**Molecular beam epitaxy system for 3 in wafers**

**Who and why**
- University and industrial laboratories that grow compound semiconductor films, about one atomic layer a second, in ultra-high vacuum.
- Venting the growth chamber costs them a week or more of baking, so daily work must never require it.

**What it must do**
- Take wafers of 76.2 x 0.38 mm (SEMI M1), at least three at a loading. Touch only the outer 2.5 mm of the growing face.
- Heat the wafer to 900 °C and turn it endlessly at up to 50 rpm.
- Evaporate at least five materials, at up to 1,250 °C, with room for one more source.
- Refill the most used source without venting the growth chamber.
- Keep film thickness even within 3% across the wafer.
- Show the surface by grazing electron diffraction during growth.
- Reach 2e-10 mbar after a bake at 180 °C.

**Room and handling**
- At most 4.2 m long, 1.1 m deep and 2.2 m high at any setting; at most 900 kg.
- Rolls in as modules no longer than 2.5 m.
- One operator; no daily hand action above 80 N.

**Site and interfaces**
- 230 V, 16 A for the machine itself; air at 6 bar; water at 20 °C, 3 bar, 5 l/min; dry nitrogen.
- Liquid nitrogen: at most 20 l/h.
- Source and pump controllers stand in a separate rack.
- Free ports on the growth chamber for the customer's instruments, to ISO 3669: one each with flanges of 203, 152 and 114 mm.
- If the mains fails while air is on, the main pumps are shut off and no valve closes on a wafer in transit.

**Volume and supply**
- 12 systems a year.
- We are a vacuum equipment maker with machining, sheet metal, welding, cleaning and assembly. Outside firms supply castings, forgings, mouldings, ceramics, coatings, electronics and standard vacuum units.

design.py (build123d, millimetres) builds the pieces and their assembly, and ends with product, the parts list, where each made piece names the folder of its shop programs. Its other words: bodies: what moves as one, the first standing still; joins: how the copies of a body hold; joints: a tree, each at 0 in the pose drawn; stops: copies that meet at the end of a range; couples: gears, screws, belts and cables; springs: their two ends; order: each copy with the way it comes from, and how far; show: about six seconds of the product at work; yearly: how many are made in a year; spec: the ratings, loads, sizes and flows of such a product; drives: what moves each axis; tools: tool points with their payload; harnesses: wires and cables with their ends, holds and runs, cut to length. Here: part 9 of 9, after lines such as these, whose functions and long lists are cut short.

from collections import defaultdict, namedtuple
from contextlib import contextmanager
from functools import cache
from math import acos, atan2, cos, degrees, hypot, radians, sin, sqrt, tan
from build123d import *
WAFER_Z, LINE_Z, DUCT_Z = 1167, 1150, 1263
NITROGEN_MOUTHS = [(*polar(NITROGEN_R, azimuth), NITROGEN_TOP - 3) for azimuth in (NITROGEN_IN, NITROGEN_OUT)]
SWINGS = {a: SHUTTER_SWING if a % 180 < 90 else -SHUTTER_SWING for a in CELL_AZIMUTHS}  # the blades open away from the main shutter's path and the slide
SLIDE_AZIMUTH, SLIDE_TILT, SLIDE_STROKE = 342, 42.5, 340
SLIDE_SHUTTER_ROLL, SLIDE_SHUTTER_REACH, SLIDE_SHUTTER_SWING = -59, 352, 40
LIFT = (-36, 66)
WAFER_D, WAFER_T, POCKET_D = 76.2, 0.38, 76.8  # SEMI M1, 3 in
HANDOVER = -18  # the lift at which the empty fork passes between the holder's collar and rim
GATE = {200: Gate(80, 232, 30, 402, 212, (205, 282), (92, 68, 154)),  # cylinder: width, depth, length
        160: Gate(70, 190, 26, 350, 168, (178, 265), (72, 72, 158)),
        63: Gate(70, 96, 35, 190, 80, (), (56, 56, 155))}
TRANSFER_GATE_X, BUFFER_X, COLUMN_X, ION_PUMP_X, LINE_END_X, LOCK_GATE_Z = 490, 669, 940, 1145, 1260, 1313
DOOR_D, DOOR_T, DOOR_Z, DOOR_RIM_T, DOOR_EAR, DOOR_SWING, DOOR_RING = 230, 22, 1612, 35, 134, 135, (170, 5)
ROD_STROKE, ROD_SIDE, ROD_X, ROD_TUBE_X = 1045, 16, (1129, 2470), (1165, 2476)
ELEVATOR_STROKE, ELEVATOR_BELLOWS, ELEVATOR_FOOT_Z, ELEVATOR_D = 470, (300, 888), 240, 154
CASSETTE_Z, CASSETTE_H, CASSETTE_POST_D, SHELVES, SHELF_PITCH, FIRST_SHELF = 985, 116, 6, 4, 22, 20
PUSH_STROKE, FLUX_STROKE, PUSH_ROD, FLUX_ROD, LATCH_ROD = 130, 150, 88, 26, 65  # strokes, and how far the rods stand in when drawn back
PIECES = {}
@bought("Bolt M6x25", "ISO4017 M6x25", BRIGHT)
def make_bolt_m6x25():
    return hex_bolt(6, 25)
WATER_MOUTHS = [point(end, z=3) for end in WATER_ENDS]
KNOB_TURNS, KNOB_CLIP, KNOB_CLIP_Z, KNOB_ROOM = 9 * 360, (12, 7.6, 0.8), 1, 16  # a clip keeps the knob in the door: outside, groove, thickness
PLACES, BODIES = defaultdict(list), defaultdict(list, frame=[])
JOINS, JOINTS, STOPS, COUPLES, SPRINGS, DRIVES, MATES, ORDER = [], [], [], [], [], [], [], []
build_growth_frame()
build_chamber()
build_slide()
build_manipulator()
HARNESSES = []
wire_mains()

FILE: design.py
# Supplies. The rack stands apart; its lines end at the connectors.
# 230 V 12.6 A from the rack's lockable main switch, inlet and breaker (Mains): the 24 V and 48 V supplies, and through two poles of the contactor
# and the bake relay the blower of 2.5 kW. Earth goes to the gear tray, and from there to the growth chamber, the lock's frame and the transfer line (Heaters).
# 24 V 1.4 A, control supply (Control): the interlock board, and through the stop buttons of machine and rack, in series, the coils of contactor and bake relay.
# The contactor holds itself in: after a stop it stays out until the rack's reset button is pressed.
# In a power cut the two pump gates shut; the transfer, lock and source gates stay as they are. Their closing coils are pulsed only with rod, elevator or slide back.
# 48 V 5 A, drive supply, through the contactor (Control): the stepper drive; from it 3 A each to lift, spin, slide and elevator (Motors and switches).
# 24 V from the board: six position switches and the spindle's index (J4, J5), five gates, each with one or two solenoids, open and shut switch (J6, J8),
# both reed switches of main shutter, flux gauge (J8) and latch (J3), valve island and flow switches (J3), cabinet fan (J9).
# The lift goes below its growth height, and the transfer gate opens, only with main shutter and flux gauge back and the stage on its index.
# The elevator takes a cassette past the latch only while that is back; the latch draws back only with the door shut and the lock gate open.
# RS-485 from the rack (Rack line) to board, drive and island, with the gauges' set-point contact that frees the gates.
# Two contacts go back: heaters enabled while water flows, and the stop button.
# 38 V 16 A, six, 48 V 20 A and 24 V 10.5 A from the rack (Heaters): cell filaments, wafer heater and degas lamp, each with a type C pair back to its controller.
# Air at 6 bar, valve island (Air): six shutters, main shutter, flux gauge and latch; unswitched to the five gate pilots.
# Without air, springs shut the cells' shutters, draw back main shutter and flux gauge, and run the latch out.
# Water at 3 bar, 4 l/min, manifold (Water): the source panel.
# Dry nitrogen at 0.1 bar, gas inlet: through the vent pipe and the vent valve into the lock.
# Straight from their controllers to their own connectors: pumps, gauges, analyser, flux sensor, electron gun and the shroud's thermocouples.
product = {
    "name": "Molecular beam epitaxy system",
    "yearly": 12,
    "pieces": PIECES,
    "bodies": dict(BODIES),
    "joins": JOINS,
    "joints": JOINTS,
    "stops": STOPS,
    "couples": COUPLES,
    "springs": SPRINGS,
    "drives": DRIVES,
    "harnesses": HARNESSES,
    "tools": [{"on": "Stage ring-1", "at": [0, 0, WAFER_Z], "payload_kg": 0.3},
              {"on": "Fork-1", "at": [ROD_STROKE, 0, LINE_Z], "payload_kg": 0.3},
              {"on": "Platform-1", "at": [COLUMN_X, 0, CASSETTE_Z], "payload_kg": 1.2}],
    "order": ORDER,
    "show": [{"move": {"transfer gate": GATE[160].stroke, "source gate": GATE[63].stroke, "lift": HANDOVER, "window shutter": -90}, "seconds": 0.5},
             {"move": {"transfer rod": ROD_STROKE, "source slide": SLIDE_STROKE}, "seconds": 1.2},
             {"move": {"transfer rod": 0}, "seconds": 0.8},
             {"move": {"transfer gate": 0, "lock gate": GATE[160].stroke, "lift": LIFT[1], "flux gauge": FLUX_STROKE, "window shutter": 0}, "seconds": 0.6},
             {"move": {"lift": 0, "flux gauge": 0, "elevator": ELEVATOR_STROKE, "screen shutter": -90, "pyrometer shutter": -90, "slide shutter": -SLIDE_SHUTTER_SWING,
                       **{f"shutter {a}": swing for a, swing in SWINGS.items()}}, "seconds": 0.7},
             {"move": {"spin": 120, "cassette latch": PUSH_STROKE}, "seconds": 0.3, "steady": True},
             {"move": {"spin": 240, "cassette latch": 0}, "seconds": 0.3, "steady": True},
             {"move": {"spin": 480, "elevator": 0}, "seconds": 0.6, "steady": True},
             {"move": {"main shutter": PUSH_STROKE, "lock gate": 0, "pump gate": -GATE[200].stroke, "branch gate": -GATE[200].stroke, "door knob": KNOB_TURNS}, "seconds": 0.7},
             {"move": {"door": DOOR_SWING}, "seconds": 0.6}],
    "spec": {"size": [3800, None, 1910],
             "grams": 700000,
             "mates": MATES,
             "vacuum": ["Shell-1", "Buffer tube-1", "Column tube-1", "Lock tube-1"],
             "hot": {"Heater element-1": 1200, "Heater feedthrough-1": 110, **{f"Filament-{k + 1}": 1400 for k in range(len(PLACES["Filament"]))}},  # the feedthrough at its socket
             "flows": [{"of": "water", "bar": 3, "in": WATER_MOUTHS[0], "out": WATER_MOUTHS[1], "bore": 5},
                       {"of": "liquid nitrogen", "bar": 1.5, "in": NITROGEN_MOUTHS[0], "out": NITROGEN_MOUTHS[1], "bore": 8}],
             "mbar": 1e-10, "bake_c": 200, "wafer": WAFER_D, "range_c": [20, 1000], "rpm": 60, "volts": 230,
             "watts": 10000},  # with the rack and the pumps' controllers; the machine's own inlet takes 2900
}
